**Kick-off: maze robot for school contests**

School teams want to enter the maze class without spending the term on mechanics. We will sell them a small autonomous maze-solving robot, assembled and ready to program. Plan on 300 a year.

**The maze.** Black floor, white walls 200 mm apart, indoor daylight. The robot must sense walls ahead and on both sides, and turn on the spot with at least 20 mm left to each wall. Floors are laid from panels, so it will meet joints where the floor rises by 4 degrees. It should cross them at any speed.

**Performance**
- 0.6 m/s, reached from rest within one 200 mm cell.
- 45 minutes of driving on a charge.
- No more than 60 mm high and 350 g ready to run.

**Handling**
- Pupils lean on things: allow 100 N from a hand on the middle of its top.
- It will hit walls at full speed, ahead and in reverse. Take 16 N on the battery pack either way.
- Teachers must be able to set the wall sensing in the hall without dismantling anything.
- Pupils should be able to see the workings.

**Fits with what schools have**
- 7.4 V two-cell lithium packs and balance chargers. Charging must not need tools.
- Programming over USB.

**Money.** Works cost 110 euros, assembled. Tooling for the whole product may not exceed 1,500 euros, as the contest rules could change in two years.

Processes and suppliers are open. Please come back with a layout, the reasons for it, and a plain statement of anything that falls short.

The designer's answer:

**Turning inside 200 mm**

The corridor sets the plan. With 20 mm to each wall, everything must stay inside a 160 mm circle about the point on which the robot turns. Two wheels driven at opposite speeds turn about the middle of their axle, so the axle belongs near the middle of the length. If it lay 20 mm from the tail of a 124 mm body, the nose would sweep a radius of 104 mm and hit the walls.

Four driven wheels would need no third support, but they scrub in every turn. Two more motors and wheels also add about 70 g, which brings my estimate of 310 g to about 380 g. I choose two wheels and a ball under the nose.

The body is 142 mm wide over the hubs and 124 mm long. Its farthest points, the deck ears behind the wheels, lie about 73 mm from the centre. That leaves 27 mm to each wall.

One deck could hold everything, but a leaning hand would then press on motors, battery and sensors. I use two decks 25 mm apart on eight brass pillars, with motors, battery and sensors between them and the controller above. Both are 3 mm translucent acrylic, so the workings show. Aluminium of that thickness would turn 79 g of decks into about 179 g and break the mass limit.

For the hand, I treat the upper deck as a beam between its end pillars, 110 mm apart, and ignore the ear pillars. 100 N × 110 / 4 = 2,750 N mm. The section at the axle is 98 mm wide less two 7 mm lead openings, so the stress is 2,750 / (84 × 3² / 6) = 22 MPa. Acrylic breaks at about 70, but holes and the notches' 0.5 mm corners raise the stress. The lower deck carries the same moment back to the motors, at 2,750 / (92 × 3² / 6) = 20 MPa.

In the very middle the hand would meet the controller first. Its 1.6 mm board would bend by about 100 × 73³ / (48 × 22,000 × 9.4) = 3.9 mm between its pillars, too much for its solder joints. So a 2 mm aluminium guard stands over it on four pillars of its own and carries the hand into the upper deck. Its front and rear pillars are 36 mm apart, and its window leaves 28 mm of its width: 100 × 36 / 4 / (28 × 2² / 6) = 48 MPa, where this aluminium yields near 275. Through the window a finger reaches the slide switch and the button beside it. The other controls lie outside the guard's edges, and the 14 mm between its front pillars are for the USB plug. It hides the middle of the controller, but motors and sensors still show.

**A wheel that swallows its gearbox**

On a 33 mm wheel, 0.6 m/s is about 350 rpm. A 200 rpm gearmotor would stop at 0.35 m/s. I take the N20 size at 420 rpm and 6 V: π × 0.033 × 7 = 0.73 m/s unloaded.

Reaching 0.6 m/s in 200 mm takes 0.6² / 0.4 = 0.9 m/s². For 0.31 kg that is 0.14 N per wheel, or 0.002 N m. The motor gives 0.013 N m steadily and 0.053 at stall, and at 350 rpm it still has 0.053 × (1 − 350 / 420) = 0.009. At stall it could push 0.053 / 0.0165 = 3.2 N, while each tyre grips with about 1.4 N, so the tyre slips before the gears suffer.

A wheel simply hung outside its gearbox would put the tread's middle more than 10 mm beyond the output bush. It would also push the motors nearly 12 mm inward, into the battery tray. So the hub has a pocket 20 mm wide and 12 mm deep, and the gearbox reaches into it. The bush then lies within about 1 mm of the tread's middle.

The hub is turned from 6061 aluminium. An M4 set screw on the shaft's flat drives it, and a silicone tyre stretched between two flanges covers the screw. The price is that the tyre must come off before the hub can.

The axle lies 8.5 mm above the lower deck, so each motor lies in a saddle under a cap. Two M3 screws draw the cap solidly onto the saddle and deck, and a soft pad, squeezed 0.4 mm, holds the can down. A lip behind the motor and a key between two gearbox plates hold it lengthwise. Motor and wheel are joined on the bench and laid in as one.

**The third point, and the tail**

The lower deck runs 5 mm above the floor, so that the tail clears a 4 degree joint at a crawl. At 3.5 mm the tail would hang 1 mm too low. A 6 mm ball still has to reach up into the deck. Pressing a housing into acrylic invites cracks. Instead a brass sleeve passes up from below and an acetal cup screws onto it, clamping the deck between them. An acetal seat backs the ball. Unscrewing the cup lets ball and seat out for cleaning, though with only 6 mm between the cup and the front sensor's board this is fiddly.

The pack lies as far forward as the sensor pillars allow. I estimate the centre of mass at 3.5 mm ahead of the axle and 21.8 mm high. The ball stays down until about 9.81 × 3.5 / 21.8 = 1.6 m/s², a little less for the wheels' own inertia, so I take 1.5. A harder start rocks the robot back 4.4 degrees onto a thin PTFE strip. The two screw heads beside it are sunk, so that the strip touches first.

**Pack, sensors and leads**

Driving takes 2 × 0.22 A × 6 V = 2.6 W for the motors and about 1.2 W for the logic. A 7.4 V, 600 mAh pack holds 4.4 Wh, or about 70 minutes. Half that capacity would miss 45.

The pack is strapped into a tray. In a reverse crash its 16 N bear on the rear lip, at most 4.4 mm above the tray's floor: 16 × 4.4 / (48.6 × 2.4² / 6) = 1.5 MPa, which PETG carries easily. The front wall is 9 mm thick and sees 16 × 14 / (18.2 × 9² / 6) = 0.9 MPa beside its pillar hole.

Nests in that wall aim three infrared sensors: one ahead, and two to the sides, turned 15 degrees forward. From the middle of the corridor a side sensor sees its wall at about 47 mm. Their trimmers lie under windows in the upper deck, clear of the controller and its guard.

The motor leads rise through openings under the controller's ends, the sensor leads through one just behind it, and all plug in at its edges. The motor leads keep a slack loop, and no lead crosses a moving joint. The battery's connector is of a different type from all the others, so it cannot be plugged in wrongly. It sits in the open rear bay with the balance plug beside it.

**What 1,500 euros of tooling allows**

An injection mould for the saddle alone could take the whole sum, for 600 pieces a year. So saddles, caps and tray are printed in PETG, the decks are laser-cut to one shared outline, the guard is laser-cut too, and the round pieces are turned. Only the tyre gets a mould, a simple compression one. Motors, pillars, screws, ball, pack and connectors are bought. The controller, which carries the USB socket, and the sensor boards are FR4 with bought parts soldered on.

**Assembly and service**

The ball unit goes into the lower deck first, then saddles, drives and caps. The tray, pillars, pack and sensors follow, then the upper deck with the leads fed through, and the controller. Once its leads are plugged in, the guard goes over it. Last, the battery socket is tied to the tray and the pack plugged in. Changing the pack means taking off the upper deck and the three sensor boards, which reach over the pack. Charging only means pulling one plug and connecting another, but I must still ask whether schools want to fit their own packs.

**Check against the memo**

- Turning: met, 27 mm to each wall.
- Height: met, 58 mm to the guard's screws. The controller's capacitors must stay under the guard, which leaves them 6 mm.
- Mass: met by estimate. Decks 79, wheels 52, pillars 45, fasteners 33, battery and plugs 32, motors 19, prints 16, the guard 9 and the rest 28 make about 310 g. That is 50 above my 260 g budget.
- Speed: met by calculation. At 0.6 m/s each motor still has 0.009 N m where 0.002 is needed, and the ball stays down to 1.5 m/s² where 0.9 is needed.
- Running time: about 70 minutes by calculation, to be tested.
- 4 degree joint: met at a crawl. With the wheels at the joint the tail needs 62 × tan 4° = 4.3 mm and has 4.8. At speed it isn't shown: the nose swings up, and 0.4 degrees too far puts the tail on the floor. That swing must be worked out, and the deck raised if it is too large. The price is that a tail this high lets hard starts rock the robot further back, so the program must limit them to 1.5 m/s².
- 100 N hand: met by calculation in the guard, at 48 MPa. The decks, at 22 and 20 without stress peaks, stay open until the peaks are worked out; the notch corners may need a larger radius. The motor caps, at about 30 MPa in PETG that yields near 45, and the small gearboxes, with 50 N each, are to be tested.
- 16 N on the pack: met in the tray, both ways.
- Wall sensing: to be tested in daylight. Direct sun will blind it. Setting it without dismantling: met.
- Visible workings: missed for the gears, hidden in the hubs. These need viewing holes, unless the buyer can do without.
- 7.4 V pack: met with the one supplied. If schools want to fit their own, the pack needs a way out that leaves the upper deck and sensors in place.
- Charging without tools: met.
- USB: the socket isn't in the model yet and must be drawn between the guard's front pillars.
- Works cost: not costed. Bought motors and one outline for both decks serve it, but quotes must be added up against the 110 euros.
- Tooling: not costed. One simple mould serves it; its price is needed before release.

There are no encoders, so turns are timed and will drift as grip changes. If the wall sensors can't correct that in a trial maze, the motors need encoders. There is no stop button either; the slide switch or the battery plug cuts the drives.

design.py (build123d, millimetres) builds the pieces and their assembly, and ends with product, the parts list, where each made piece names the folder of its shop programs. Its other words: bodies: what moves as one, the first standing still; joins: how the copies of a body hold; joints: a tree, each at 0 in the pose drawn; flexible: thin and springy; rolls: how it runs on the floor; cables: drawn only; order: each copy with the way it comes from, and how far; show: about six seconds of the product at work; along: threaded on before the wire is fixed; in_place: wound, tied or threaded where it sits; yearly: how many are made in a year; spec: the ratings, loads, sizes and flows of such a product; drives: what moves each axis. Part 1 of 2:

FILE: design.py
"""Maze-solving robot: two acrylic decks, two driven wheels, a ball caster, three infrared wall sensors and a controller.
The axle runs along x, and the front sensor looks toward -y."""
import math

from build123d import *


# ---- Heights above the floor
WHEEL_D = 33
AXLE_Z = WHEEL_D / 2
DECK_T = 3
LOWER_Z = 5
DECK_PILLAR_L = 25
BOARD_PILLAR_L = 10
SENSOR_PILLAR_L = 15
GUARD_PILLAR_L = 18
PCB_T = 1.6
LOWER_TOP = LOWER_Z + DECK_T
UPPER_Z = LOWER_TOP + DECK_PILLAR_L
UPPER_TOP = UPPER_Z + DECK_T
BOARD_Z = UPPER_TOP + BOARD_PILLAR_L
SENSOR_Z = LOWER_TOP + SENSOR_PILLAR_L
GUARD_Z = UPPER_TOP + GUARD_PILLAR_L

# ---- Fasteners
M3, M3_PITCH, M3_HOLE = 3, 0.5, 3.2
PAN_D, PAN_H, PAN_CROWN = 5.6, 2.4, 1.3  # ISO 7045
DOME_D, DOME_H, DOME_RIM, DOME_TOP_D = 5.7, 1.65, 0.25, 2.6  # ISO 7380: low heads under the lower deck
SINK_D, SINK_DEPTH = 6.5, 1.4  # counterbores take in most of the two heads under the tail; a cone would split the acrylic
KEY_AF, KEY_DEPTH, SCREW_TIP = 2, 1.1, 0.35
NUT_AF, NUT_H, NUT_POCKET_AF = 5.5, 2.4, 5.8  # ISO 4032
SHORT_SCREW, GUARD_SCREW, DECK_SCREW, CLAMP_SCREW = 5, 6, 8, 20  # free-running threads: 0.15 N m clamps with 250 N, which acrylic and PETG bear
PILLAR_AF, PILLAR_THREAD = 4.7, 7
SET_D, SET_L, SET_KEY_DEPTH, SET_TIP = 4, 10, 2.5, 0.48  # ISO 4026

# ---- Outline of both decks
DECK_ENDS = [(62.5, 250), (-61.5, 600)]  # rear and front: y of the end, radius of its flanks
DECK_CORNER_X = 26.5  # where flank and end would meet
DECK_EAR_X = 73  # where flank and notch would meet
CORNER_R, EAR_R = 24, 2.5
NOTCH_X, NOTCH_Y, NOTCH_R = 49, 16.5, 0.5
END_PILLAR = (24.5, 55)
EAR_PILLAR = (61.5, 21.5)

# ---- Tail glide
# The robot stays on its caster up to 1.5 m/s2, and a harder start sets it back on this PTFE strip.
# The lower deck stands so high that the strip clears a joint where the floor rises by 4 degrees.
GLIDE_L, GLIDE_W, GLIDE_T, GLIDE_INSET = 30, 6, 0.2, 0.5
GLIDE_Y = DECK_ENDS[0][0] - GLIDE_INSET - GLIDE_W / 2

# ---- Openings of the upper deck: centre x, centre y, width, length, corner radius; those off the centre line come in pairs
WINDOW, WINDOW_R = 19.5, 4
UPPER_OPENINGS = [
    (0, -37, WINDOW, WINDOW, WINDOW_R),  # over the front sensor's trimmer
    (29.5, -26.5, WINDOW, WINDOW, WINDOW_R),  # over the side sensors' trimmers
    (32.5, 30, WINDOW, WINDOW, WINDOW_R),  # rear windows
    (16.5, 49, 11, 3, 1),  # rear slots
    (0, -15.5, 9, 5, 1),  # middle slot
    (36.5, -3.5, 7, 7, 1.5),  # for the motor leads
]
LEAD_WAY = (-5, 21, 25, 10, 2.5)  # for the sensor and battery leads

# ---- Guard over the control board: it carries a leaning hand into the upper deck
GUARD_T, GUARD_CORNER_R, GUARD_EDGE = 2, 4, 0.4
GUARD_FRONT, GUARD_REAR = (19, 22), (25.5, 22)  # its corners
GUARD_PILLAR_FRONT, GUARD_PILLAR_REAR = (10, 18), (21.5, 18)  # the front ones keep their screws off the sensor plugs
GUARD_WINDOW = (7.6, 7, 16, 20, 4)  # for a finger on the power switch and the button beside it

# ---- Wheel; its z runs outward from the hub's inner face
HUB_X, HUB_W = 50, 21
FLANGE_D, FLANGE_T = 28.5, 1
BARREL_D = 24
POCKET_D, POCKET_DEPTH = 20, 12  # takes the gearbox
BORE_D = 3  # H7, for the N20's shaft
HUB_EDGE = 0.3
FACE_HOLES, FACE_HOLE_D, FACE_HOLE_PCD = 6, 4, 17
FACE_HOLE_DEPTH = 3.5
SET_Z, SET_DRILL = 15.5, 3.3
SET_THREAD_END, SET_DRILL_END = 0.5, -0.6  # from the axis
DRILL_POINT = 118
TREAD_W = HUB_W - 2 * FLANGE_T
TYRE_GRIP = 1  # the sleeve's bore is so much under the barrel; it is drawn as moulded, and stretching adds 0.8 to its outside
TYRE_EDGE = 0.6
WHEEL_TURN = 14

# ---- N20 gearmotor; its z runs outward from the gearbox's face
MOTOR_X = 61
MOTOR_W, MOTOR_H = 12, 10
GEARBOX_L, MOTOR_L, END_CAP_L = 9, 15, 1.2
PLATE_T, PLATE_CORNER, MIDDLE_PLATE_Z, PINION_WAY_D = 0.8, 0.6, -5.2, 2.2
POST_D, POST_AT = 2, (4.4, -3.6)
BUSH_D, BUSH_H = 3.9, 0.6
FACE_THREAD_D, FACE_THREAD_PITCH = 1.6, 9
SHAFT_D, SHAFT_FLAT, SHAFT_L, SHAFT_EDGE, FLAT_Z, SHAFT_PLAY = 2.97, 2.5, 9.27, 0.3, 1, 0.06
GEAR_MODULE, GEAR_PIN_D = 0.125, 0.9
PIN_A, PIN_B = (1.9, 2.3), (2.9, -0.5)
OUTPUT_TEETH, OUTPUT_GEAR_Z = 38, (-2.6, -1)
GEARS = [  # axis, teeth, from z, to z: 51.45 to 1 with the output gear
    ((0, 0), 15, -8.1, -7.1), (PIN_A, 32, -8, -7.2), (PIN_A, 14, -7.2, -4.2), (PIN_B, 33, -5, -4.2),
    (PIN_B, 13, -4.2, -3), (PIN_A, 35, -3.9, -3), (PIN_A, 10, -3, -1),
]
TAG_PITCH, TAG_T, TAG_W, TAG_L = 7, 0.3, 1.5, 2
REAR_BOSS_D, REAR_BOSS_L = 5, 1.2
BEAD_L, BEAD_W, BEAD_DEPTH, BEAD_PITCH, BEAD_Z = 6, 0.8, 0.3, 4, -15.5
DISC_D, DISC_T, DISC_Z, DISC_EDGE = 4.5, 2.2, 4.5, 0.6  # the noise capacitor
MOTOR_BACK = GEARBOX_L + MOTOR_L

# ---- Motor clamp; its z runs outward from the motor's back
CLAMP_L, CLAMP_W = 11, 36
CLAMP_SCREW_Y = 13
CLAMP_SIDE_PLAY, CLAMP_LEAD_IN = 0.3, 0.5
CAP_EAR_TOP, NUT_SEAT, CROWN_W, CROWN_T = 7, 4, 16, 3
PAD_W, PAD_L, PAD_T, PAD_SQUEEZE = 6, 10, 2, 0.4  # the cap lands on the saddle, and this pad presses the can down with about 35 N
CHANNEL_W, CHANNEL_TOP = PAD_W + 1.4, MOTOR_H / 2 + PAD_T - PAD_SQUEEZE
LIP_T, LIP_H = 1.6, 2
TONGUE_R = POCKET_D / 2 - 1.8  # leaves room to lift the motor off the key with its wheel on
KEY_W, KEY_H, KEY_PLAY, KEY_EDGE = 5, 1.2, 0.2, 0.4
KEY_Z = (MOTOR_L + PLATE_T + KEY_PLAY, MOTOR_BACK + MIDDLE_PLATE_Z - PLATE_T - KEY_PLAY)
COMB_L = 2.4
CLAMP_X = MOTOR_X - MOTOR_BACK
CLAMP_HOLE = 3.4

# ---- Caster; its z is the height above the floor
CASTER_Y = -50
CUP_D, CUP_NECK_D, CUP_RECESS_D = 14, 12, 10
CUP_SHOULDER_Z, CUP_NECK_Z, CUP_TOP_Z, CUP_FLOOR_Z = 12, 14.5, 17, 15.7
CASTER_THREAD, CASTER_PITCH, CASTER_HOLE, CASTER_EDGE = 10, 1, 10.3, 0.3  # M10 x 1
HOLDER_TOP_Z, CUP_THREAD_Z, CUP_ROOF_Z = 12, 13, 14.5  # the tap runs on past the holder by its lead
BALL_D, BALL_ROOM_D, MOUTH_D = 6, 6.2, 5.7
COLLAR_D, COLLAR_T = 14, 1  # bears under the deck
RIM_Z, MOUTH_Z, NOSE_D = 1.2, 1.55, (6.7, 12.3)  # the lip that keeps the ball in, and leaves it free on a thin deck too
SEAT_D, SEAT_CONE_D = 6.1, 5
COLLAR_Z = LOWER_Z - COLLAR_T
HOLDER_THREAD_Z = LOWER_Z + 2 * CASTER_PITCH
SEAT_TIP_Z = BALL_D / 2 * (1 + 1 / math.sin(math.radians(DRILL_POINT / 2)))

# ---- Control board
BOARD_L, BOARD_W, BOARD_CORNER = 80, 30, 2.5
BOARD_HOLE = (36.5, 12)
RECESS, RECESS_LONG, RECESS_SHORT = 1.3, 35, 10  # depth, and floor length on the long and the short edges
SENSOR_SOCKETS, SENSOR_SOCKET_PITCH = (-5, 10.5), 9  # at the rear edge
MOTOR_SOCKET_X = 33.6  # at the ends
MOTOR_PAD, MOTOR_PAD_HOLE = (33.5, 1.9), 1.2
BATTERY_PADS, BATTERY_PAD_HOLE = [(14.6, 7.2), (11.6, 7.2)], 1  # plus and minus
ISP_AT, ISP_HOLE, PIN_PITCH = (30.2, -10.8), 1, 2.54  # takes a 2 x 3 header with 0.64 square pins

# ---- Controls on the board: x, y and turn; length, width and height
POWER_SWITCH_AT, POWER_SWITCH_SIZE, POWER_SWITCH_PITCH = (7.6, 9.5, 90), (7.2, 3.5, 3), 2
MODE_SWITCH_AT, MODE_SWITCH_SIZE, MODE_WAYS = (-28.6, 10, 90), (6.7, 9.2, 3), 3
POWER_KNOB, MODE_KNOB, KNOB_THROW, KNOB_SUNK = (1.5, 1.5, 2.8), (1.1, 1.2, 1.3), 2, 0.8
SWITCH_EDGE, TAIL_T, TAIL_W, TAIL_L = 0.2, 0.2, 0.5, 0.7
BUTTONS_AT, BUTTON_SIZE, BUTTON_D, BUTTON_H = [(-30.7, -9.8, 90), (7.6, 3.7, 0)], (4.2, 3.2, 1.8), 2.2, 2.5  # PTS810
PRESETS_AT, PRESET_SIZE, PRESET_ROTOR_D, PRESET_H = [(30, 11.4, 90), (35.4, 6.1, 0)], (3.8, 3.6, 0.8), 3, 1.5  # TC33X

# ---- Motor bridges, right and left, in PG-DSO-12 packages
BRIDGES_AT, BRIDGE_SIZE, BRIDGE_TAPER = [(-24, -1, -90), (24, -1, 90)], (7.5, 6.4, 2.5), 5
BRIDGE_LEADS, LEAD_PITCH, LEAD_W, LEAD_SPAN, LEAD_Z = 6, 1, 0.4, 10.3, 1.3

# ---- Wall sensor; its x runs from the screw toward the wall
FRONT_SENSOR_Y = -28
SIDE_SENSOR, SIDE_SENSOR_AIM = (24.5, -24.5), 15
SENSOR_L, SENSOR_W, SENSOR_TAIL, SENSOR_CORNER = 32, 14, 10, 1
OPTIC_PIN_X, OPTIC_Y, OPTIC_Z, OPTIC_REACH = 20, 3.3, 3, 2.2
OPTIC_D, OPTIC_L, OPTIC_FLANGE_D, OPTIC_FLANGE_T = 5, 8.6, 5.8, 1  # T-1 3/4 package
LEG, LEG_HOLE, LEG_L = 0.5, 0.9, 2.8
TRIMMER_AT, TRIMMER_SIZE, TRIMMER_ROTOR_D = (8.7, -3.4), (7, 6.6, 4.7), 3.2  # 3362P
TRIMMER_LEGS = [(-PIN_PITCH, 0), (0, PIN_PITCH), (PIN_PITCH, 0)]
SENSOR_SOCKET_X = -6.7

# ---- Side-entry sockets: ways, pitch, width, height, back, mouth, and the plug's width, height and end
GH = (3, 1.25, 7, 4.2, -1.6, 2.4, 5, 3, 4.6)  # JST GH
PH = (2, 2, 7.9, 5.6, -1.6, 4.4, 5.8, 4.4, 6.4)  # JST PH
RCY = (2, 2.5, 6.8, 4, 0, 8, 5.2, 2.6, 16)  # JST RCY, on leads; no other socket takes the battery's plug
SOCKET_WALL, PLUG_KEY, PLUG_GRIP = 0.6, 1.2, 0.04
RCY_TAIL, RCY_GROOVE_X, RCY_GROOVE = 10, -3, 0.6
XH_SIZE, XH_PITCH, XH_CONTACT = (7.5, 8.2, 4.1), 2.5, (5, 0.9, 0.9)  # JST XH balance plug

# ---- Battery: it lies across the robot, as far ahead of the axle as the sensor pillars let it
BATTERY_W, BATTERY_L, BATTERY_H, BATTERY_EDGE = 43, 25, 12, 2  # two 602540 cells and their protection board
BATTERY_Y = -11
BATTERY_FRONT, BATTERY_REAR = BATTERY_Y - BATTERY_L / 2, BATTERY_Y + BATTERY_L / 2
STRAP_W, STRAP_T, STRAP_LAP = 10, 0.8, 26
STRAP_SLOT = (BATTERY_W / 2 + DECK_T / 2, BATTERY_Y, DECK_T, STRAP_W + 2, 0.5)
BATTERY_SOCKET = (-9.5, 33)
BALANCE_PLUG = (14, 41)
PACK_LEAD_X, PACK_LEAD_Z = 4, 16.5
TIE_W, TIE_T, TIE_HEAD, TIE_PLAY = 2.5, 1, (3.6, 4.7, 4.5), 0.5

# ---- Battery stop; its z is the height above the lower deck
STOP_FLOOR_W, STOP_FLOOR_T, STOP_PLAY, STOP_EDGE = 42, 2, 0.4, 0.4
WALL_T, WALL_FOOT_W, WALL_TOP_W, WALL_FLARE_Z = 9, 24, 38, 5
WALL_HOLE, NEST_PLAY = 5.8, 0.2  # the pillar passes at any angle
REAR_LIP_T, REAR_LIP_H, CHEEK_L = 2.4, 6.4, 6.5
STOP_SCREW, STOP_BOSS_D, STOP_NUT_Z = (BATTERY_SOCKET[0], 10), 10, 2
TIE_Y, TIE_Z = BATTERY_SOCKET[1] + RCY_GROOVE_X, 3.2
BATTERY_Z = LOWER_TOP + STOP_FLOOR_T

# ---- Wires: diameters, and the radius of their bends
SENSOR_WIRE, MOTOR_WIRE, BATTERY_WIRE, WIRE_BEND, WIDE_BEND = 0.9, 1.2, 1.6, 3.7, 5
SLACK_AT, SLACK_R, SLACK_PITCH = (27, -9, 28), 9, 2.2  # the motor leads' loop, which lets a motor be drawn out to be soldered
LOOP_X, LOOP_Z = 3, 42  # the battery lead's loop behind the controller

UP = (Align.CENTER, Align.CENTER, Align.MIN)
DOWN = (Align.CENTER, Align.CENTER, Align.MAX)


def four(x, y):
    return [(-x, -y), (x, -y), (x, y), (-x, y)]


def paired(openings):
    return [(side * x, *rest) for x, *rest in openings for side in ((-1, 1) if x else (1,))]


def point_length(d):
    return d / 2 / math.tan(math.radians(DRILL_POINT / 2))


DECK_PILLARS = four(*END_PILLAR) + four(*EAR_PILLAR)
BOARD_PILLARS = four(*BOARD_HOLE)
GUARD_PILLARS = four(*GUARD_PILLAR_FRONT)[:2] + four(*GUARD_PILLAR_REAR)[2:]
SENSORS = [(0, FRONT_SENSOR_Y, -90), (*SIDE_SENSOR, -SIDE_SENSOR_AIM), (-SIDE_SENSOR[0], SIDE_SENSOR[1], 180 + SIDE_SENSOR_AIM)]  # x, y, heading
SENSOR_PILLARS = [(x, y) for x, y, _ in SENSORS]
CLAMP_SCREWS = four(CLAMP_X + CLAMP_L / 2, CLAMP_SCREW_Y)
TAIL_SCREWS = four(*END_PILLAR)[2:]
FLOOR_SCREWS = DECK_PILLARS + SENSOR_PILLARS + [STOP_SCREW]
LOWER_SCREWS = FLOOR_SCREWS + CLAMP_SCREWS
ISP_HOLES = [(ISP_AT[0] + column * PIN_PITCH / 2, ISP_AT[1] + row * PIN_PITCH) for row in (1, 0, -1) for column in (-1, 1)]
UNDER_SOCKETS = {  # x, y and the way that the mouth faces
    "sensor": [(SENSOR_SOCKETS[0] + k * SENSOR_SOCKET_PITCH, SENSOR_SOCKETS[1], 90) for k in (0, 1, -1)],
    "power": [(MOTOR_SOCKET_X, 0, 0), (-MOTOR_SOCKET_X, 0, 180)],
}


# ---------------------------------------------------------------- decks
def deck_outline():
    with BuildSketch() as outline:
        for end_y, flank_r in DECK_ENDS:
            way = math.copysign(1, end_y)
            corner, ear, notch = (DECK_CORNER_X, end_y), (DECK_EAR_X, way * NOTCH_Y), (NOTCH_X, way * NOTCH_Y)
            with BuildLine():
                Polyline(corner, (0, end_y), (0, 0), (NOTCH_X, 0), notch, ear)
                RadiusArc(corner, ear, way * flank_r)
            make_face()
            for at, radius in ((corner, CORNER_R), (ear, EAR_R), (notch, NOTCH_R)):
                fillet(outline.vertices().sort_by_distance((*at, 0))[0], radius)
        mirror(about=Plane.YZ)
    return outline.sketch


def openings(rows):
    with BuildSketch() as cuts:
        for x, y, width, length, radius in rows:
            with Locations((x, y)):
                RectangleRounded(width, length, radius)
    return cuts.sketch


def make_lower_deck():
    with BuildPart() as deck:
        extrude(deck_outline(), amount=DECK_T, dir=(0, 0, 1))
        extrude(openings(paired([STRAP_SLOT])), amount=DECK_T, mode=Mode.SUBTRACT)
        with Locations((0, CASTER_Y, DECK_T)):
            Hole(CASTER_HOLE / 2)
        with Locations(*LOWER_SCREWS):
            Hole(M3_HOLE / 2)
        with Locations(*[Location((x, y, 0), (180, 0, 0)) for x, y in TAIL_SCREWS]):
            CounterBoreHole(M3_HOLE / 2, SINK_D / 2, SINK_DEPTH)
    return deck.part


def make_tail_glide():
    with BuildPart() as glide:
        with BuildSketch():
            SlotOverall(GLIDE_L, GLIDE_W)
        extrude(amount=-GLIDE_T)
    return glide.part


def make_upper_deck():
    with BuildPart() as deck:
        extrude(deck_outline(), amount=DECK_T, dir=(0, 0, 1))
        extrude(openings(paired(UPPER_OPENINGS) + [LEAD_WAY]), amount=DECK_T, mode=Mode.SUBTRACT)
        with Locations(*DECK_PILLARS, *BOARD_PILLARS, *GUARD_PILLARS):
            Hole(M3_HOLE / 2)
    return deck.part


def make_guard():
    with BuildPart() as guard:
        with BuildSketch() as outline:
            Polygon(*four(*GUARD_FRONT)[:2], *four(*GUARD_REAR)[2:], align=None)
            fillet(outline.vertices(), GUARD_CORNER_R)
        extrude(amount=GUARD_T)
        extrude(openings([GUARD_WINDOW]), amount=GUARD_T, mode=Mode.SUBTRACT)
        chamfer(guard.edges().group_by(Axis.Z)[-1], GUARD_EDGE)
        with Locations(*GUARD_PILLARS):
            Hole(M3_HOLE / 2)
    return guard.part


# ---------------------------------------------------------------- wheel
def make_hub():
    with BuildPart() as hub:
        with BuildSketch(Plane.XZ) as section:
            Polygon((BORE_D / 2, POCKET_DEPTH), (POCKET_D / 2, POCKET_DEPTH), (POCKET_D / 2, 0), (FLANGE_D / 2, 0), (FLANGE_D / 2, FLANGE_T),
                    (BARREL_D / 2, FLANGE_T), (BARREL_D / 2, HUB_W - FLANGE_T), (FLANGE_D / 2, HUB_W - FLANGE_T), (FLANGE_D / 2, HUB_W), (BORE_D / 2, HUB_W), align=None)
            for corner in ((BORE_D / 2, POCKET_DEPTH), (POCKET_D / 2, 0), (FLANGE_D / 2, 0), (FLANGE_D / 2, HUB_W)):
                chamfer(section.vertices().sort_by_distance((*corner, 0))[0], HUB_EDGE)
        revolve(axis=Axis.Z)
        with Locations((0, 0, HUB_W - FACE_HOLE_DEPTH)), PolarLocations(FACE_HOLE_PCD / 2, FACE_HOLES):
            Cylinder(FACE_HOLE_D / 2, FACE_HOLE_DEPTH, align=UP, mode=Mode.SUBTRACT)
            Cone(0, FACE_HOLE_D / 2, point_length(FACE_HOLE_D), align=DOWN, mode=Mode.SUBTRACT)
        with BuildSketch(Plane.XY.offset(SET_Z)):  # the set screw's M4 hole, between two face holes
            Polygon((0, SET_DRILL_END - point_length(SET_DRILL)), (SET_DRILL / 2, SET_DRILL_END), (SET_DRILL / 2, SET_THREAD_END),
                    (SET_D / 2, SET_THREAD_END), (SET_D / 2, BARREL_D / 2), (0, BARREL_D / 2), align=None)
        revolve(axis=Axis((0, 0, SET_Z), (0, 1, 0)), mode=Mode.SUBTRACT)
    return hub.part


def make_tyre():
    with BuildPart() as tyre:
        Cylinder(WHEEL_D / 2, TREAD_W, align=UP)
        fillet(tyre.edges().filter_by(GeomType.CIRCLE), TYRE_EDGE)
        Hole((BARREL_D - TYRE_GRIP) / 2)
    return tyre.part


# ---------------------------------------------------------------- gearmotor
def can_section(play=0):
    with BuildSketch() as section:
        Circle((MOTOR_W + play) / 2)
        Rectangle(2 * MOTOR_W, MOTOR_H, mode=Mode.INTERSECT)
    return section.sketch


def gear(at, teeth, z0, z1):
    pitch_r = GEAR_MODULE * teeth / 2
    with BuildPart() as wheel:
        with BuildSketch(Plane.XY.offset(z0)), Locations(at):  # stub teeth
            Polygon(*[Vector(pitch_r - GEAR_MODULE * (2 if k % 2 else 0.25), 0).rotate(Axis.Z, 180 * k / teeth) for k in range(2 * teeth)], align=None)
        extrude(amount=z1 - z0)
    return wheel.part


def make_gearbox():
    posts = [POST_AT, (-POST_AT[0], -POST_AT[1])]
    with BuildPart() as frame:
        for z in (0, MIDDLE_PLATE_Z, PLATE_T - GEARBOX_L):
            with BuildSketch(Plane.XY.offset(z)):
                RectangleRounded(MOTOR_W, MOTOR_H, PLATE_CORNER)
                if z == MIDDLE_PLATE_Z:
                    with Locations(PIN_A):
                        Circle(PINION_WAY_D / 2, mode=Mode.SUBTRACT)  # the second pinion reaches through
            extrude(amount=-PLATE_T)
        with Locations(*posts):
            Cylinder(POST_D / 2, GEARBOX_L, align=DOWN)
        Cylinder(BUSH_D / 2, BUSH_H, align=UP)
        Cylinder((SHAFT_D + SHAFT_PLAY) / 2, 2 * PLATE_T, mode=Mode.SUBTRACT)
        with GridLocations(FACE_THREAD_PITCH, 0, 2, 1):
            Cylinder(FACE_THREAD_D / 2, PLATE_T, align=DOWN, mode=Mode.SUBTRACT)
        with Locations(PIN_A, PIN_B):
            Hole(GEAR_PIN_D / 2)
    return frame.part


def make_gear_train():
    with BuildPart() as train:
        with Locations(PIN_A, PIN_B):
            Cylinder(GEAR_PIN_D / 2, GEARBOX_L, align=DOWN)
        for row in GEARS:
            add(gear(*row))
        for (at, teeth, z0, z1), (mate, _, z2, z3) in zip(GEARS[::2], GEARS[1::2]):  # the teeth in mesh
            with BuildSketch(Plane.XY.offset(max(z0, z2))), Locations(Vector(at) + (Vector(mate) - Vector(at)).normalized() * GEAR_MODULE * teeth / 2):
                Circle(3 * GEAR_MODULE)
            extrude(amount=min(z1, z3) - max(z0, z2))
    return train.part


def make_motor_shaft():
    with BuildPart() as shaft:
        with Locations((0, 0, OUTPUT_GEAR_Z[0])):
            Cylinder(SHAFT_D / 2, SHAFT_L - OUTPUT_GEAR_Z[0], align=UP)
        chamfer(shaft.edges().sort_by(Axis.Z)[-1], SHAFT_EDGE)
        with Locations((0, SHAFT_FLAT - SHAFT_D / 2, FLAT_Z)):
            Box(SHAFT_D, SHAFT_D, SHAFT_L, align=(Align.CENTER, Align.MIN, Align.MIN), mode=Mode.SUBTRACT)
        add(gear((0, 0), OUTPUT_TEETH, *OUTPUT_GEAR_Z))
    return shaft.part


def make_motor_can():
    with BuildPart() as can:
        extrude(Pos(0, 0, -GEARBOX_L) * can_section(), amount=END_CAP_L - MOTOR_L)
        for side in (1, -1):  # the beads that hold the magnets
            with BuildSketch(Plane((0, side * MOTOR_H / 2, BEAD_Z), (0, 0, 1), (0, side, 0))), GridLocations(0, BEAD_PITCH, 1, 2):
                SlotOverall(BEAD_L, BEAD_W)
            extrude(amount=-BEAD_DEPTH, mode=Mode.SUBTRACT)
    return can.part


def make_motor_end_cap():
    with BuildPart() as cap:
        extrude(Pos(0, 0, -MOTOR_BACK) * can_section(), amount=END_CAP_L)
        with Locations((0, 0, -MOTOR_BACK)):
            Cylinder(REAR_BOSS_D / 2, REAR_BOSS_L, align=DOWN)  # rear bearing
            with GridLocations(TAG_PITCH, 0, 2, 1):
                Box(TAG_T, TAG_W, TAG_L, align=DOWN)  # solder tags
    return cap.part


def make_motor_capacitor():
    with BuildPart() as capacitor:  # its legs end on z = 0 and lie along the inner faces of the motor's tags
        with BuildSketch(Plane.XZ):
            Rectangle(TAG_PITCH - TAG_T, DISC_Z, align=(Align.CENTER, Align.MAX))
            Rectangle(TAG_PITCH - TAG_T - 2 * LEG, DISC_Z - LEG, align=(Align.CENTER, Align.MAX), mode=Mode.SUBTRACT)
        extrude(amount=LEG / 2, both=True)
        with Locations(Location((0, 0, -DISC_Z), (90, 0, 0))):
            Cylinder(DISC_D / 2, DISC_T)
        fillet(capacitor.edges().filter_by(GeomType.CIRCLE).sort_by(SortBy.LENGTH)[-2:], DISC_EDGE)
    return capacitor.part


def make_motor_saddle():
    foot = LOWER_TOP - AXLE_Z
    with BuildPart() as saddle:
        with BuildSketch(Plane.XY.offset(-LIP_T)) as section:
            with Locations((0, foot)):
                Rectangle(CLAMP_W, -foot, align=(Align.CENTER, Align.MIN))
            add(can_section(CLAMP_SIDE_PLAY), mode=Mode.SUBTRACT)
            chamfer(section.vertices().group_by(Axis.Y)[-1], CLAMP_LEAD_IN)
        extrude(amount=CLAMP_L + LIP_T)
        with BuildSketch(Plane.XY.offset(CLAMP_L)):  # the tongue reaches into the hub
            Circle(TONGUE_R)
            with Locations((0, -MOTOR_H / 2)):
                Rectangle(2 * TONGUE_R, TONGUE_R, align=(Align.CENTER, Align.MAX), mode=Mode.INTERSECT)
        extrude(amount=KEY_Z[1] - CLAMP_L)
        with BuildSketch(Plane.YZ) as key:  # its key stands between two gearbox plates: the square face holds the motor in, the chamfer leads it on
            with Locations((-MOTOR_H / 2, KEY_Z[0])):
                Rectangle(KEY_H, KEY_Z[1] - KEY_Z[0], align=Align.MIN)
            chamfer(key.vertices().group_by(Axis.X)[-1].sort_by(Axis.Y)[-1], KEY_EDGE)
        extrude(amount=KEY_W / 2, both=True)
        with Locations((0, -MOTOR_H / 2, 0)):  # the lip behind the motor
            Box(MOTOR_W, LIP_H, LIP_T, align=(Align.CENTER, Align.MIN, Align.MAX))
        with Locations(*[Location((side * CLAMP_SCREW_Y, 0, CLAMP_L / 2), (90, 0, 0)) for side in (1, -1)]):
            Hole(CLAMP_HOLE / 2)
    return saddle.part


def make_motor_cap():
    with BuildPart() as cap:
        with BuildSketch() as section:
            Rectangle(CLAMP_W, CAP_EAR_TOP, align=(Align.CENTER, Align.MIN))
            Rectangle(CROWN_W, CHANNEL_TOP + CROWN_T, align=(Align.CENTER, Align.MIN))
            add(can_section(CLAMP_SIDE_PLAY), mode=Mode.SUBTRACT)
            Rectangle(CHANNEL_W, CHANNEL_TOP, align=(Align.CENTER, Align.MIN), mode=Mode.SUBTRACT)
            chamfer(section.vertices().group_by(Axis.Y)[0] + section.vertices().group_by(Axis.Y)[-1], CLAMP_LEAD_IN)
        extrude(amount=CLAMP_L)
        with Locations((0, CHANNEL_TOP, 0)):  # a comb over the solder tags grips the two leads
            Box(MOTOR_W, CROWN_T, COMB_L, align=(Align.CENTER, Align.MIN, Align.MAX))
            with Locations((0, 0, (MOTOR_WIRE - TAG_L) / 2)), GridLocations(TAG_PITCH, 0, 2, 1):
                Box(MOTOR_WIRE, CROWN_T, COMB_L, align=(Align.CENTER, Align.MIN, Align.MAX), mode=Mode.SUBTRACT)
        with Locations(*[Location((side * CLAMP_SCREW_Y, 0, CLAMP_L / 2), (90, 0, 0)) for side in (1, -1)]):
            Hole(CLAMP_HOLE / 2)
        with BuildSketch(Plane.XZ.offset(-NUT_SEAT)), Locations((0, CLAMP_L / 2)), GridLocations(2 * CLAMP_SCREW_Y, 0, 2, 1):  # pockets keep the nuts from turning
            RegularPolygon(NUT_POCKET_AF / 2, 6, major_radius=False)
        extrude(amount=NUT_SEAT - CAP_EAR_TOP, mode=Mode.SUBTRACT)
    return cap.part


def make_motor_pad():
    with BuildPart() as pad:
        with Locations((0, CHANNEL_TOP, CLAMP_L / 2)):
            Box(PAD_W, PAD_T, PAD_L, align=(Align.CENTER, Align.MAX, Align.CENTER))
    return pad.part


# ---------------------------------------------------------------- caster
CUP_OUTSIDE = [(CUP_NECK_D / 2, CUP_TOP_Z), (CUP_NECK_D / 2, CUP_NECK_Z), (CUP_D / 2, CUP_SHOULDER_Z), (CUP_D / 2, LOWER_TOP)]
HOLDER_OUTSIDE = [(CASTER_THREAD / 2 - 2 * CASTER_EDGE, HOLDER_TOP_Z), (CASTER_THREAD / 2, HOLDER_TOP_Z - 2 * CASTER_EDGE), (CASTER_THREAD / 2, LOWER_Z),
                  (COLLAR_D / 2, LOWER_Z), (COLLAR_D / 2, COLLAR_Z)]
SEAT_Z = SEAT_TIP_Z - point_length(SEAT_CONE_D)


def make_caster_cup():
    """It carries the ball through its seat, and clamps the deck against the holder's collar. Unscrewed, it lets seat and ball out to be cleaned."""
    core_r = (CASTER_THREAD - CASTER_PITCH) / 2
    with BuildPart() as cup:
        with BuildSketch(Plane.XZ):
            Polygon(*CUP_OUTSIDE, (CASTER_THREAD / 2, LOWER_TOP), (CASTER_THREAD / 2, CUP_THREAD_Z), (core_r, CUP_THREAD_Z), (core_r, CUP_ROOF_Z), (0, CUP_ROOF_Z),
                    (0, CUP_FLOOR_Z), (CUP_RECESS_D / 2, CUP_FLOOR_Z), (CUP_RECESS_D / 2, CUP_TOP_Z), align=None)
        revolve(axis=Axis.Z)
    return cup.part


def make_ball_holder():
    """The ball drops in from above, and the lip at the mouth keeps it."""
    with BuildPart() as holder:
        with BuildSketch(Plane.XZ):
            Polygon(*HOLDER_OUTSIDE, (NOSE_D[1] / 2, COLLAR_Z), (NOSE_D[0] / 2, RIM_Z), (MOUTH_D / 2, RIM_Z), (MOUTH_D / 2, MOUTH_Z),
                    (BALL_ROOM_D / 2, MOUTH_Z + point_length(BALL_ROOM_D - MOUTH_D)), (BALL_ROOM_D / 2, HOLDER_TOP_Z - CASTER_EDGE),
                    (BALL_ROOM_D / 2 + CASTER_EDGE, HOLDER_TOP_Z), align=None)
        revolve(axis=Axis.Z)
    return holder.part


def make_ball_seat():
    """The ball slips more easily on this acetal cone than on the floor, so it rolls."""
    with BuildPart() as seat:
        with BuildSketch(Plane.XZ):
            Polygon((0, SEAT_TIP_Z), (SEAT_CONE_D / 2, SEAT_Z), (SEAT_D / 2 - CASTER_EDGE, SEAT_Z), (SEAT_D / 2, SEAT_Z + CASTER_EDGE), (SEAT_D / 2, CUP_ROOF_Z), (0, CUP_ROOF_Z), align=None)
        revolve(axis=Axis.Z)
    return seat.part


def make_caster_ball():
    with BuildPart() as ball:
        Sphere(BALL_D / 2)
    return ball.part


# ---------------------------------------------------------------- boards and their parts
def control_board_outline():
    with BuildSketch() as outline:
        RectangleRounded(BOARD_L, BOARD_W, BOARD_CORNER)
        for turn, reach, floor in ((0, BOARD_W, RECESS_LONG), (180, BOARD_W, RECESS_LONG), (90, BOARD_L, RECESS_SHORT), (270, BOARD_L, RECESS_SHORT)):
            with Locations(Rot(0, 0, turn) * Pos(0, -reach / 2)):
                Trapezoid(floor + 2 * RECESS, RECESS, 45, align=(Align.CENTER, Align.MIN), mode=Mode.SUBTRACT)
    return outline.sketch


def make_control_board():
    with BuildPart() as board:
        extrude(control_board_outline(), amount=PCB_T)
        for d, places in ((M3_HOLE, BOARD_PILLARS), (MOTOR_PAD_HOLE, four(*MOTOR_PAD)), (BATTERY_PAD_HOLE, BATTERY_PADS), (ISP_HOLE, ISP_HOLES)):
            with Locations(*places):
                Hole(d / 2)
    return board.part


def sensor_board_outline():
    with BuildSketch() as outline:
        with Locations((SENSOR_L / 2 - SENSOR_TAIL, 0)):
            RectangleRounded(SENSOR_L, SENSOR_W, SENSOR_CORNER)
    return outline.sketch


def make_sensor_board():
    with BuildPart() as board:
        extrude(sensor_board_outline(), amount=PCB_T)
        Hole(M3_HOLE / 2)
        with Locations((OPTIC_PIN_X, OPTIC_Y), (OPTIC_PIN_X, -OPTIC_Y)), GridLocations(0, PIN_PITCH, 1, 2):
            Hole(LEG_HOLE / 2)
        with Locations(TRIMMER_AT), Locations(*TRIMMER_LEGS):
            Hole(LEG_HOLE / 2)
    return board.part


def make_optic():
    """Emitter or receiver, with its legs bent so that it looks along x."""
    with BuildPart() as optic:
        with BuildSketch(Plane.XY.offset(OPTIC_Z)):
            with Locations((OPTIC_REACH, 0)):
                Rectangle(OPTIC_FLANGE_T, OPTIC_FLANGE_D / 2, align=Align.MIN)
                Rectangle(OPTIC_L - OPTIC_D / 2, OPTIC_D / 2, align=Align.MIN)
            with Locations((OPTIC_REACH + OPTIC_L - OPTIC_D / 2, 0)):
                Circle(OPTIC_D / 2)
            Rectangle(2 * OPTIC_L, OPTIC_FLANGE_D, align=Align.MIN, mode=Mode.INTERSECT)
        revolve(axis=Axis((0, 0, OPTIC_Z), (1, 0, 0)))
        with Locations((-LEG / 2, 0, OPTIC_Z + LEG / 2)), GridLocations(0, PIN_PITCH, 1, 2):
            Box(OPTIC_REACH + LEG, LEG, LEG, align=(Align.MIN, Align.CENTER, Align.MAX))
            Box(LEG, LEG, OPTIC_Z + LEG_L, align=(Align.MIN, Align.CENTER, Align.MAX))
    return optic.part


def make_trimmer():
    with BuildPart() as trimmer:
        Box(*TRIMMER_SIZE, align=UP)
        fillet(trimmer.edges().filter_by(Axis.Z), 0.4)
        with BuildSketch(Plane.XY.offset(TRIMMER_SIZE[2])):  # the gap round the rotor, and its cross slot
            Circle(TRIMMER_ROTOR_D / 2 + 0.2)
            Circle(TRIMMER_ROTOR_D / 2, mode=Mode.SUBTRACT)
            Rectangle(TRIMMER_ROTOR_D - 0.6, 0.6)
            Rectangle(0.6, TRIMMER_ROTOR_D - 0.6)
        extrude(amount=-0.8, mode=Mode.SUBTRACT)
        with Locations(*TRIMMER_LEGS):
            Cylinder(LEG / 2, LEG_L, align=DOWN)
    return trimmer.part


def slider(size, knob, throw, ways):
    """A slide switch's knobs as they stand in its case, pushed to +x."""
    with BuildPart() as knobs:
        with Locations((throw / 2, 0, size[2] - KNOB_SUNK)):
            with GridLocations(0, PIN_PITCH, 1, ways):
                Box(*knob, align=UP)
            chamfer(knobs.edges().group_by(Axis.Z)[-1], SWITCH_EDGE)
            Box(knob[0], ways * PIN_PITCH, KNOB_SUNK, align=DOWN)  # one foot under the lid for all of them
    return knobs.part


def switch_case(size, knob, throw, ways):
    with BuildPart() as case:
        Box(*size, align=UP)
        chamfer(case.edges().group_by(Axis.Z)[-1], SWITCH_EDGE)
        with Locations((0, 0, size[2] - KNOB_SUNK)):
            with GridLocations(0, PIN_PITCH, 1, ways):
                Box(knob[0] + throw, knob[1], KNOB_SUNK, align=UP, mode=Mode.SUBTRACT)
            Box(knob[0] + throw, ways * PIN_PITCH, KNOB_SUNK, align=DOWN, mode=Mode.SUBTRACT)
    return case.part


def make_power_switch():
    with BuildPart() as switch:
        add(switch_case(POWER_SWITCH_SIZE, POWER_KNOB, KNOB_THROW, 1))
        with GridLocations(POWER_SWITCH_PITCH, 0, 3, 1):
            Box(TAIL_W, POWER_SWITCH_SIZE[1] + 2 * TAIL_L, TAIL_T, align=UP)
    return switch.part


def make_power_slider():
    return slider(POWER_SWITCH_SIZE, POWER_KNOB, KNOB_THROW, 1)


def make_mode_switch():
    with BuildPart() as switch:
        add(switch_case(MODE_SWITCH_SIZE, MODE_KNOB, KNOB_THROW, MODE_WAYS))
        with GridLocations(0, PIN_PITCH, 1, MODE_WAYS):
            Box(MODE_SWITCH_SIZE[0] + 2 * TAIL_L, TAIL_W, TAIL_T, align=UP)
    return switch.part


def make_mode_sliders():
    return slider(MODE_SWITCH_SIZE, MODE_KNOB, KNOB_THROW, MODE_WAYS)


def make_bridge():
    with BuildPart() as bridge:
        with BuildSketch():
            Rectangle(*BRIDGE_SIZE[:2])
        extrude(amount=BRIDGE_SIZE[2], taper=BRIDGE_TAPER)
        knee = LEAD_SPAN / 2 - TAIL_L
        for y in range(BRIDGE_LEADS):  # gull-wing leads
            with BuildSketch(Plane.XZ.offset((y - (BRIDGE_LEADS - 1) / 2) * LEAD_PITCH)):
                Polygon((0, LEAD_Z), (0, LEAD_Z - TAIL_T), (knee - 2 * TAIL_T, LEAD_Z - TAIL_T), (knee - TAIL_T, 0), (LEAD_SPAN / 2, 0),
                        (LEAD_SPAN / 2, TAIL_T), (knee, TAIL_T), (knee - TAIL_T, LEAD_Z), align=None)
                mirror(about=Plane.YZ)
            extrude(amount=LEAD_W / 2, both=True)
    return bridge.part


def make_button():
    with BuildPart() as button:
        Box(*BUTTON_SIZE, align=UP)
        fillet(button.edges().filter_by(Axis.Z), 0.3)
        Cylinder(BUTTON_D / 2, BUTTON_H, align=UP)
        fillet(button.edges().sort_by(Axis.Z)[-1], 0.3)
    return button.part


def make_preset():
    with BuildPart() as preset:
        Box(*PRESET_SIZE, align=UP)
        Cylinder(PRESET_ROTOR_D / 2, PRESET_H, align=UP)
        with BuildSketch(Plane.XY.offset(PRESET_H)):  # cross slot
            Rectangle(PRESET_ROTOR_D - 0.8, 0.5)
            Rectangle(0.5, PRESET_ROTOR_D - 0.8)
        extrude(amount=-0.5, mode=Mode.SUBTRACT)
    return preset.part


def plug_section(series, x, grip=0):
    _, _, _, height, _, _, plug_w, plug_h, _ = series
    with BuildSketch(Plane.YZ.offset(x)) as section:
        with Locations((0, height / 2)):
            Rectangle(plug_w + grip, plug_h)
            Rectangle(PLUG_KEY, height / 2, align=(Align.CENTER, Align.MIN))  # the key
    return section.sketch


def make_socket(series):
    """Its mouth faces +x, and it stands on z = 0."""
    ways, pitch, width, height, back, mouth, *_ = series
    with BuildPart() as socket:
        with Locations((back, 0, 0)):
            Box(mouth - back, width, height, align=(Align.MIN, Align.CENTER, Align.MIN))
            with GridLocations(0, pitch, 1, ways):
                Box(1, 0.3, 0.3, align=(Align.MAX, Align.CENTER, Align.MIN))  # solder tails
        extrude(plug_section(series, back + SOCKET_WALL), amount=mouth - back, mode=Mode.SUBTRACT)
    return socket.part


def make_plug(series):
    _, _, _, _, back, _, _, _, end = series
    with BuildPart() as plug:
        extrude(plug_section(series, back + SOCKET_WALL, PLUG_GRIP), amount=end - back - SOCKET_WALL)
        chamfer(plug.faces().sort_by(Axis.X)[0].edges().filter_by(Axis.Z).group_by(SortBy.LENGTH)[-1], 0.3)
    return plug.part


# ---------------------------------------------------------------- battery
def make_battery():
    with BuildPart() as pack:
        Box(BATTERY_W, BATTERY_L, BATTERY_H, align=UP)
        fillet(pack.edges(), BATTERY_EDGE)
    return pack.part


def make_battery_stop():
    """A tray, located by the front sensor's pillar and one screw. Its wall and lip take the pack in a crash either way,
    nests in the wall's top aim the three sensors, and its tail holds the battery socket up where finger and thumb can pinch the plug."""
    top, rear = SENSOR_PILLAR_L + PCB_T, BATTERY_REAR + STOP_PLAY
    flare = (WALL_TOP_W - WALL_FOOT_W) / 2
    with BuildPart() as stop:
        with BuildSketch(Plane.XZ.offset(-BATTERY_FRONT)):  # front wall
            Polygon((0, 0), (WALL_FOOT_W / 2, 0), (WALL_FOOT_W / 2, WALL_FLARE_Z), (WALL_TOP_W / 2, WALL_FLARE_Z + flare), (WALL_TOP_W / 2, top), (0, top), align=None)
            mirror(about=Plane.YZ)
        extrude(amount=WALL_T)
        with BuildSketch(Plane.XY.offset(SENSOR_PILLAR_L - STOP_PLAY)), Locations(*[Location((x, y), heading) for x, y, heading in SENSORS]):  # nests
            add(offset(sensor_board_outline(), NEST_PLAY, mode=Mode.PRIVATE))
        extrude(amount=top, mode=Mode.SUBTRACT)
        chamfer(stop.edges().group_by(Axis.Z)[-1], STOP_EDGE)
        with Locations((0, BATTERY_FRONT, 0)):  # floor
            Box(STOP_FLOOR_W, rear - BATTERY_FRONT, STOP_FLOOR_T, align=(Align.CENTER, Align.MIN, Align.MIN))
        with BuildSketch():  # rear lip, with cheeks that keep the pack off the side sensors' pillars; tail and screw boss
            with Locations((0, rear - CHEEK_L)):
                Rectangle(BATTERY_W + 2 * (STOP_PLAY + REAR_LIP_T), CHEEK_L + REAR_LIP_T, align=(Align.CENTER, Align.MIN))
                Rectangle(BATTERY_W + 2 * STOP_PLAY, CHEEK_L, align=(Align.CENTER, Align.MIN), mode=Mode.SUBTRACT)
            with Locations((BATTERY_SOCKET[0], rear)):
                Rectangle(RCY[2], BATTERY_SOCKET[1] + RCY[5] - rear, align=(Align.CENTER, Align.MIN))
            with Locations(STOP_SCREW):
                Circle(STOP_BOSS_D / 2)
        extrude(amount=REAR_LIP_H)
        with BuildSketch(Plane.XY.offset(STOP_NUT_Z)), Locations(STOP_SCREW):
            RegularPolygon(NUT_POCKET_AF / 2, 6, major_radius=False)
        extrude(amount=REAR_LIP_H, mode=Mode.SUBTRACT)
        with Locations((BATTERY_SOCKET[0], TIE_Y, TIE_Z)):  # the cable tie's tunnel
            Box(RCY[2], TIE_W + TIE_PLAY, TIE_T + TIE_PLAY, align=DOWN, mode=Mode.SUBTRACT)
        for d, at in ((WALL_HOLE, (0, FRONT_SENSOR_Y)), (CLAMP_HOLE, STOP_SCREW)):
            with Locations(at):
                Hole(d / 2)
    return stop.part


def band(width, height, thickness, breadth, top_r):
    """A strap drawn tight round a section that stands on z = 0."""
    with BuildPart() as strap:
        for grown, mode in ((thickness, Mode.ADD), (0, Mode.SUBTRACT)):
            with BuildSketch(Plane.XZ) as loop:
                with Locations((0, -grown)):
                    Rectangle(width + 2 * grown, height + 2 * grown, align=(Align.CENTER, Align.MIN))
                for row, radius in ((-1, top_r + grown), (0, grown)):
                    if radius:
                        fillet(loop.vertices().group_by(Axis.Y)[row], radius)
            extrude(amount=breadth / 2, both=True, mode=mode)
    return strap.part


def make_battery_strap():
    height = BATTERY_Z + BATTERY_H - LOWER_Z
    with BuildPart() as strap:
        add(band(BATTERY_W, height, STRAP_T, STRAP_W, BATTERY_EDGE))  # round the pack, the tray and the deck under it
        with Locations((0, 0, height + STRAP_T)):  # its ends lap on top
            Box(STRAP_LAP, STRAP_W, STRAP_T, align=UP)
    return strap.part


def make_cable_tie():
    height = REAR_LIP_H - TIE_Z + RCY[3] - RCY_GROOVE
    with BuildPart() as tie:
        add(band(RCY[2], height, TIE_T, TIE_W, 0))
        with Locations((RCY[2] / 2, 0, height + TIE_T)):
            Box(*TIE_HEAD, align=(Align.MIN, Align.CENTER, Align.MAX))
    return tie.part


def make_battery_socket():
    """On the controller's lead. Its mouth faces +x, and the cable tie lies in a groove across its back."""
    _, _, width, height, back, mouth, *_ = RCY
    with BuildPart() as socket:
        with Locations((-RCY_TAIL, 0, 0)):
            Box(RCY_TAIL + mouth, width, height, align=(Align.MIN, Align.CENTER, Align.MIN))
        extrude(plug_section(RCY, back + SOCKET_WALL), amount=mouth - back, mode=Mode.SUBTRACT)
        with Locations((RCY_GROOVE_X, 0, height)):
            Box(TIE_W + TIE_PLAY, width, RCY_GROOVE, align=DOWN, mode=Mode.SUBTRACT)
    return socket.part


def make_balance_plug():
    """The charger's lead plugs onto its +x end."""
    with BuildPart() as plug:
        Box(*XH_SIZE, align=(Align.MIN, Align.CENTER, Align.MIN))
        chamfer(plug.faces().sort_by(Axis.X)[-1].edges(), STOP_EDGE)
        with Locations((XH_SIZE[0], 0, XH_SIZE[2] / 2)), GridLocations(0, XH_PITCH, 1, 3):
            Box(*XH_CONTACT, align=(Align.MAX, Align.CENTER, Align.CENTER), mode=Mode.SUBTRACT)
    return plug.part


# ---------------------------------------------------------------- fasteners
def hexagon(across_flats, height):
    with BuildPart() as bar:
        Cylinder(0.59 * across_flats, height, align=UP)
        chamfer(bar.edges().filter_by(GeomType.CIRCLE), 0.08 * across_flats)
        with BuildSketch():
            RegularPolygon(across_flats / 2, 6, major_radius=False)
        extrude(amount=height, mode=Mode.INTERSECT)
    return bar.part


def thread_depth(length):
    return min(PILLAR_THREAD, length / 2)


def make_pillar(length):
    with BuildPart() as pillar:
        add(hexagon(PILLAR_AF, length))
        with Locations((0, 0, 0), (0, 0, length - thread_depth(length))):
            Cylinder(M3 / 2, thread_depth(length), align=UP, mode=Mode.SUBTRACT)
    return pillar.part


def make_nut():
    with BuildPart() as nut:
        add(hexagon(NUT_AF, NUT_H))
        Hole(M3 / 2)
    return nut.part


def make_pan_screw(length):
    with BuildPart() as screw:
        Cylinder(PAN_D / 2, PAN_H, align=UP)
        fillet(screw.edges().sort_by(Axis.Z)[-1], PAN_CROWN)
        Cylinder(M3 / 2, length, align=DOWN)
        chamfer(screw.edges().sort_by(Axis.Z)[0], SCREW_TIP)
        for plane in (Plane.XZ, Plane.YZ):  # cross recess
            with BuildSketch(plane):
                Polygon((-1.6, PAN_H), (-0.5, 0.6), (0.5, 0.6), (1.6, PAN_H), align=None)
            extrude(amount=0.35, both=True, mode=Mode.SUBTRACT)
    return screw.part


def make_button_screw(length):
    with BuildPart() as screw:
        with BuildSketch(Plane.XZ):
            with BuildLine():
                Polyline((DOME_TOP_D / 2, DOME_H), (0, DOME_H), (0, 0), (DOME_D / 2, 0), (DOME_D / 2, DOME_RIM))
                RadiusArc((DOME_TOP_D / 2, DOME_H), (DOME_D / 2, DOME_RIM), DOME_D / 2)
            make_face()
        revolve(axis=Axis.Z)
        Cylinder(M3 / 2, length, align=DOWN)
        chamfer(screw.edges().sort_by(Axis.Z)[0], SCREW_TIP)
        with BuildSketch(Plane.XY.offset(DOME_H)):
            RegularPolygon(KEY_AF / 2, 6, major_radius=False)
        extrude(amount=-KEY_DEPTH, mode=Mode.SUBTRACT)
    return screw.part


def make_set_screw():
    with BuildPart() as screw:
        Cylinder(SET_D / 2, SET_L, align=DOWN)
        chamfer(screw.edges().sort_by(Axis.Z)[0], SET_TIP)
        with BuildSketch():
            RegularPolygon(KEY_AF / 2, 6, major_radius=False)
        extrude(amount=-SET_KEY_DEPTH, mode=Mode.SUBTRACT)
    return screw.part


# ---------------------------------------------------------------- places
SIDES = [Rot(0, 0, 0), Rot(0, 0, 180)]  # left (+x), right
FLIP = Rot(180, 0, 0)


def on_axle(x, turn=0):
    return [side * Plane((x, 0, AXLE_Z), (0, 1, 0), (1, 0, 0)).location * Rot(0, 0, turn) for side in SIDES]


def on_board(x, y, turn):
    return Location((x, y, BOARD_Z + PCB_T), turn)

SET_SCREW_AT = [hub * Pos(0, SHAFT_FLAT - SHAFT_D / 2 + SET_L, SET_Z) * Rot(-90, 0, 0) for hub in on_axle(HUB_X, WHEEL_TURN)]
SENSOR_AT = [Location((x, y, SENSOR_Z), heading) for x, y, heading in SENSORS]
SENSOR_TOP = [place * Pos(0, 0, PCB_T) for place in SENSOR_AT]
GH_AT = [top * Location((SENSOR_SOCKET_X, 0, 0), 180) for top in SENSOR_TOP] + [Location((x, y, BOARD_Z), way) * FLIP for x, y, way in UNDER_SOCKETS["sensor"]]
PH_AT = [Location((x, y, BOARD_Z), way) * FLIP for x, y, way in UNDER_SOCKETS["power"]]
RCY_AT = Location((*BATTERY_SOCKET, LOWER_TOP + REAR_LIP_H), 90)
XH_AT = Location((*BALANCE_PLUG, LOWER_TOP), 90)

if __name__ == "__main__":
    hub, tyre, set_screw, saddle, cap, pad = make_hub(), make_tyre(), make_set_screw(), make_motor_saddle(), make_motor_cap(), make_motor_pad()
    gearbox, train, shaft, can, end_cap, capacitor = make_gearbox(), make_gear_train(), make_motor_shaft(), make_motor_can(), make_motor_end_cap(), make_motor_capacitor()
    deck_pillar, board_pillar, sensor_pillar = make_pillar(DECK_PILLAR_L), make_pillar(BOARD_PILLAR_L), make_pillar(SENSOR_PILLAR_L)
    guard_pillar, guard_screw = make_pillar(GUARD_PILLAR_L), make_button_screw(GUARD_SCREW)
    deck_screw, board_screw, floor_screw, clamp_screw, nut = make_pan_screw(DECK_SCREW), make_pan_screw(SHORT_SCREW), make_button_screw(DECK_SCREW), make_button_screw(CLAMP_SCREW), make_nut()
    sensor_board, emitter, receiver, trimmer = make_sensor_board(), make_optic(), make_optic(), make_trimmer()
    gh_socket, gh_plug, ph_socket, ph_plug = make_socket(GH), make_plug(GH), make_socket(PH), make_plug(PH)
    bridge, button, preset = make_bridge(), make_button(), make_preset()
    assembly = Compound(children=[
        Location((0, 0, LOWER_Z)) * make_lower_deck(),  # Lower deck-1
        Location((0, 0, UPPER_Z)) * make_upper_deck(),  # Upper deck-1
        Location((0, 0, BOARD_Z)) * make_control_board(),  # Control board-1
        Location((0, 0, GUARD_Z)) * make_guard(),  # Guard-1
        *[Location((x, y, LOWER_TOP)) * deck_pillar for x, y in DECK_PILLARS],  # Deck pillar
        *[Location((x, y, LOWER_TOP)) * sensor_pillar for x, y in SENSOR_PILLARS],  # Sensor pillar
        *[Location((x, y, UPPER_TOP)) * board_pillar for x, y in BOARD_PILLARS],  # Board pillar
        *[Location((x, y, UPPER_TOP)) * guard_pillar for x, y in GUARD_PILLARS],  # Guard pillar
        *[Location((x, y, LOWER_Z + (SINK_DEPTH if (x, y) in TAIL_SCREWS else 0))) * FLIP * floor_screw for x, y in FLOOR_SCREWS],  # Floor screw
        Location((0, GLIDE_Y, LOWER_Z)) * make_tail_glide(),  # Tail glide-1
        *[Location((x, y, UPPER_TOP)) * deck_screw for x, y in DECK_PILLARS],  # Deck screw
        *[Location((x, y, UPPER_Z)) * FLIP * deck_screw for x, y in BOARD_PILLARS + GUARD_PILLARS],  # Deck screw
        *[place * board_screw for place in SENSOR_TOP],  # Board screw
        *[Location((x, y, BOARD_Z + PCB_T)) * board_screw for x, y in BOARD_PILLARS[::2]],  # Board screw
        *[Location((x, y, GUARD_Z + GUARD_T)) * guard_screw for x, y in GUARD_PILLARS],  # Guard screw
        *[place * hub for place in on_axle(HUB_X, WHEEL_TURN)],  # Hub
        *[place * tyre for place in on_axle(HUB_X + FLANGE_T)],  # Tyre
        *[place * set_screw for place in SET_SCREW_AT],  # Set screw
        *[place * shaft for place in on_axle(MOTOR_X, WHEEL_TURN)],  # Motor shaft
        *[place * gearbox for place in on_axle(MOTOR_X)],  # Gearbox
        *[place * train for place in on_axle(MOTOR_X)],  # Gear train
        *[place * can for place in on_axle(MOTOR_X)],  # Motor can
        *[place * end_cap for place in on_axle(MOTOR_X)],  # Motor end cap
        *[place * capacitor for place in on_axle(CLAMP_X)],  # Motor capacitor
        *[place * saddle for place in on_axle(CLAMP_X)],  # Motor saddle
        *[place * cap for place in on_axle(CLAMP_X)],  # Motor cap
        *[place * pad for place in on_axle(CLAMP_X)],  # Motor pad
        *[Location((x, y, LOWER_Z)) * FLIP * clamp_screw for x, y in CLAMP_SCREWS],  # Clamp screw
        *[Location((x, y, AXLE_Z + NUT_SEAT), 90) * nut for x, y in CLAMP_SCREWS],  # Clamp nut
        Location((*STOP_SCREW, LOWER_TOP + STOP_NUT_Z)) * nut,  # Clamp nut-5
        Location((0, CASTER_Y, 0)) * make_caster_cup(),  # Caster cup-1
        Location((0, CASTER_Y, 0)) * make_ball_holder(),  # Ball holder-1
        Location((0, CASTER_Y, 0)) * make_ball_seat(),  # Ball seat-1
        Location((0, CASTER_Y, BALL_D / 2)) * make_caster_ball(),  # Caster ball-1
        *[place * sensor_board for place in SENSOR_AT],  # Sensor board
        *[place * Pos(OPTIC_PIN_X, OPTIC_Y) * emitter for place in SENSOR_TOP],  # Infrared emitter
        *[place * Pos(OPTIC_PIN_X, -OPTIC_Y) * receiver for place in SENSOR_TOP],  # Infrared receiver
        *[place * Pos(*TRIMMER_AT) * trimmer for place in SENSOR_TOP],  # Trimmer
        *[place * gh_socket for place in GH_AT],  # Sensor socket
        *[place * gh_plug for place in GH_AT],  # Sensor plug
        *[place * ph_socket for place in PH_AT],  # Power socket
        *[place * ph_plug for place in PH_AT],  # Power plug
        *[on_board(*at) * bridge for at in BRIDGES_AT],  # Motor bridge
        on_board(*POWER_SWITCH_AT) * make_power_switch(),  # Power switch-1
        on_board(*POWER_SWITCH_AT) * make_power_slider(),  # Power slider-1
        on_board(*MODE_SWITCH_AT) * make_mode_switch(),  # Mode switch-1
        on_board(*MODE_SWITCH_AT) * make_mode_sliders(),  # Mode sliders-1
        *[on_board(*at) * button for at in BUTTONS_AT],  # Push button
        *[on_board(*at) * preset for at in PRESETS_AT],  # Preset
        Location((0, 0, LOWER_TOP)) * make_battery_stop(),  # Battery stop-1
        Location((0, BATTERY_Y, BATTERY_Z)) * make_battery(),  # Battery-1
        Location((0, BATTERY_Y, LOWER_Z)) * make_battery_strap(),  # Battery strap-1
        RCY_AT * make_battery_socket(),  # Battery socket-1
        RCY_AT * make_plug(RCY),  # Battery plug-1
        Location((BATTERY_SOCKET[0], TIE_Y, LOWER_TOP + TIE_Z)) * make_cable_tie(),  # Cable tie-1
        XH_AT * make_balance_plug(),  # Balance plug-1
    ])


# ---------------------------------------------------------------- wiring
ABOVE, BELOW, FORE, AFT = (0, 0, 1), (0, 0, -1), (0, -1, 0), (0, 1, 0)


def wire(d, colour, *stops):
    return {"d": d, "finish": f"{colour} plastic", "through": [["chassis", [round(v, 2) for v in at], [round(v, 3) for v in Vector(way).normalized()]] for at, way in stops]}


def terminal(place, series, across):
    """Where a wire leaves a plug, and which way."""
    at = (place * Pos(series[-1], across * series[1], series[3] / 2)).position
    return at, Plane(place).x_dir


def sensor_wire(k, across, colour):
    start, way = terminal(GH_AT[k], GH, across)
    end, _ = terminal(GH_AT[k + 3], GH, -across)
    rise = end.Y + WIRE_BEND
    return wire(SENSOR_WIRE, colour, (start, way), ((end.X - SENSOR_SOCKETS[0], BATTERY_Y, start.Z), AFT), ((end.X, end.Y, start.Z), AFT),
                ((end.X, rise, start.Z + WIRE_BEND), ABOVE), ((end.X, rise, end.Z - WIRE_BEND), ABOVE), (end, FORE))
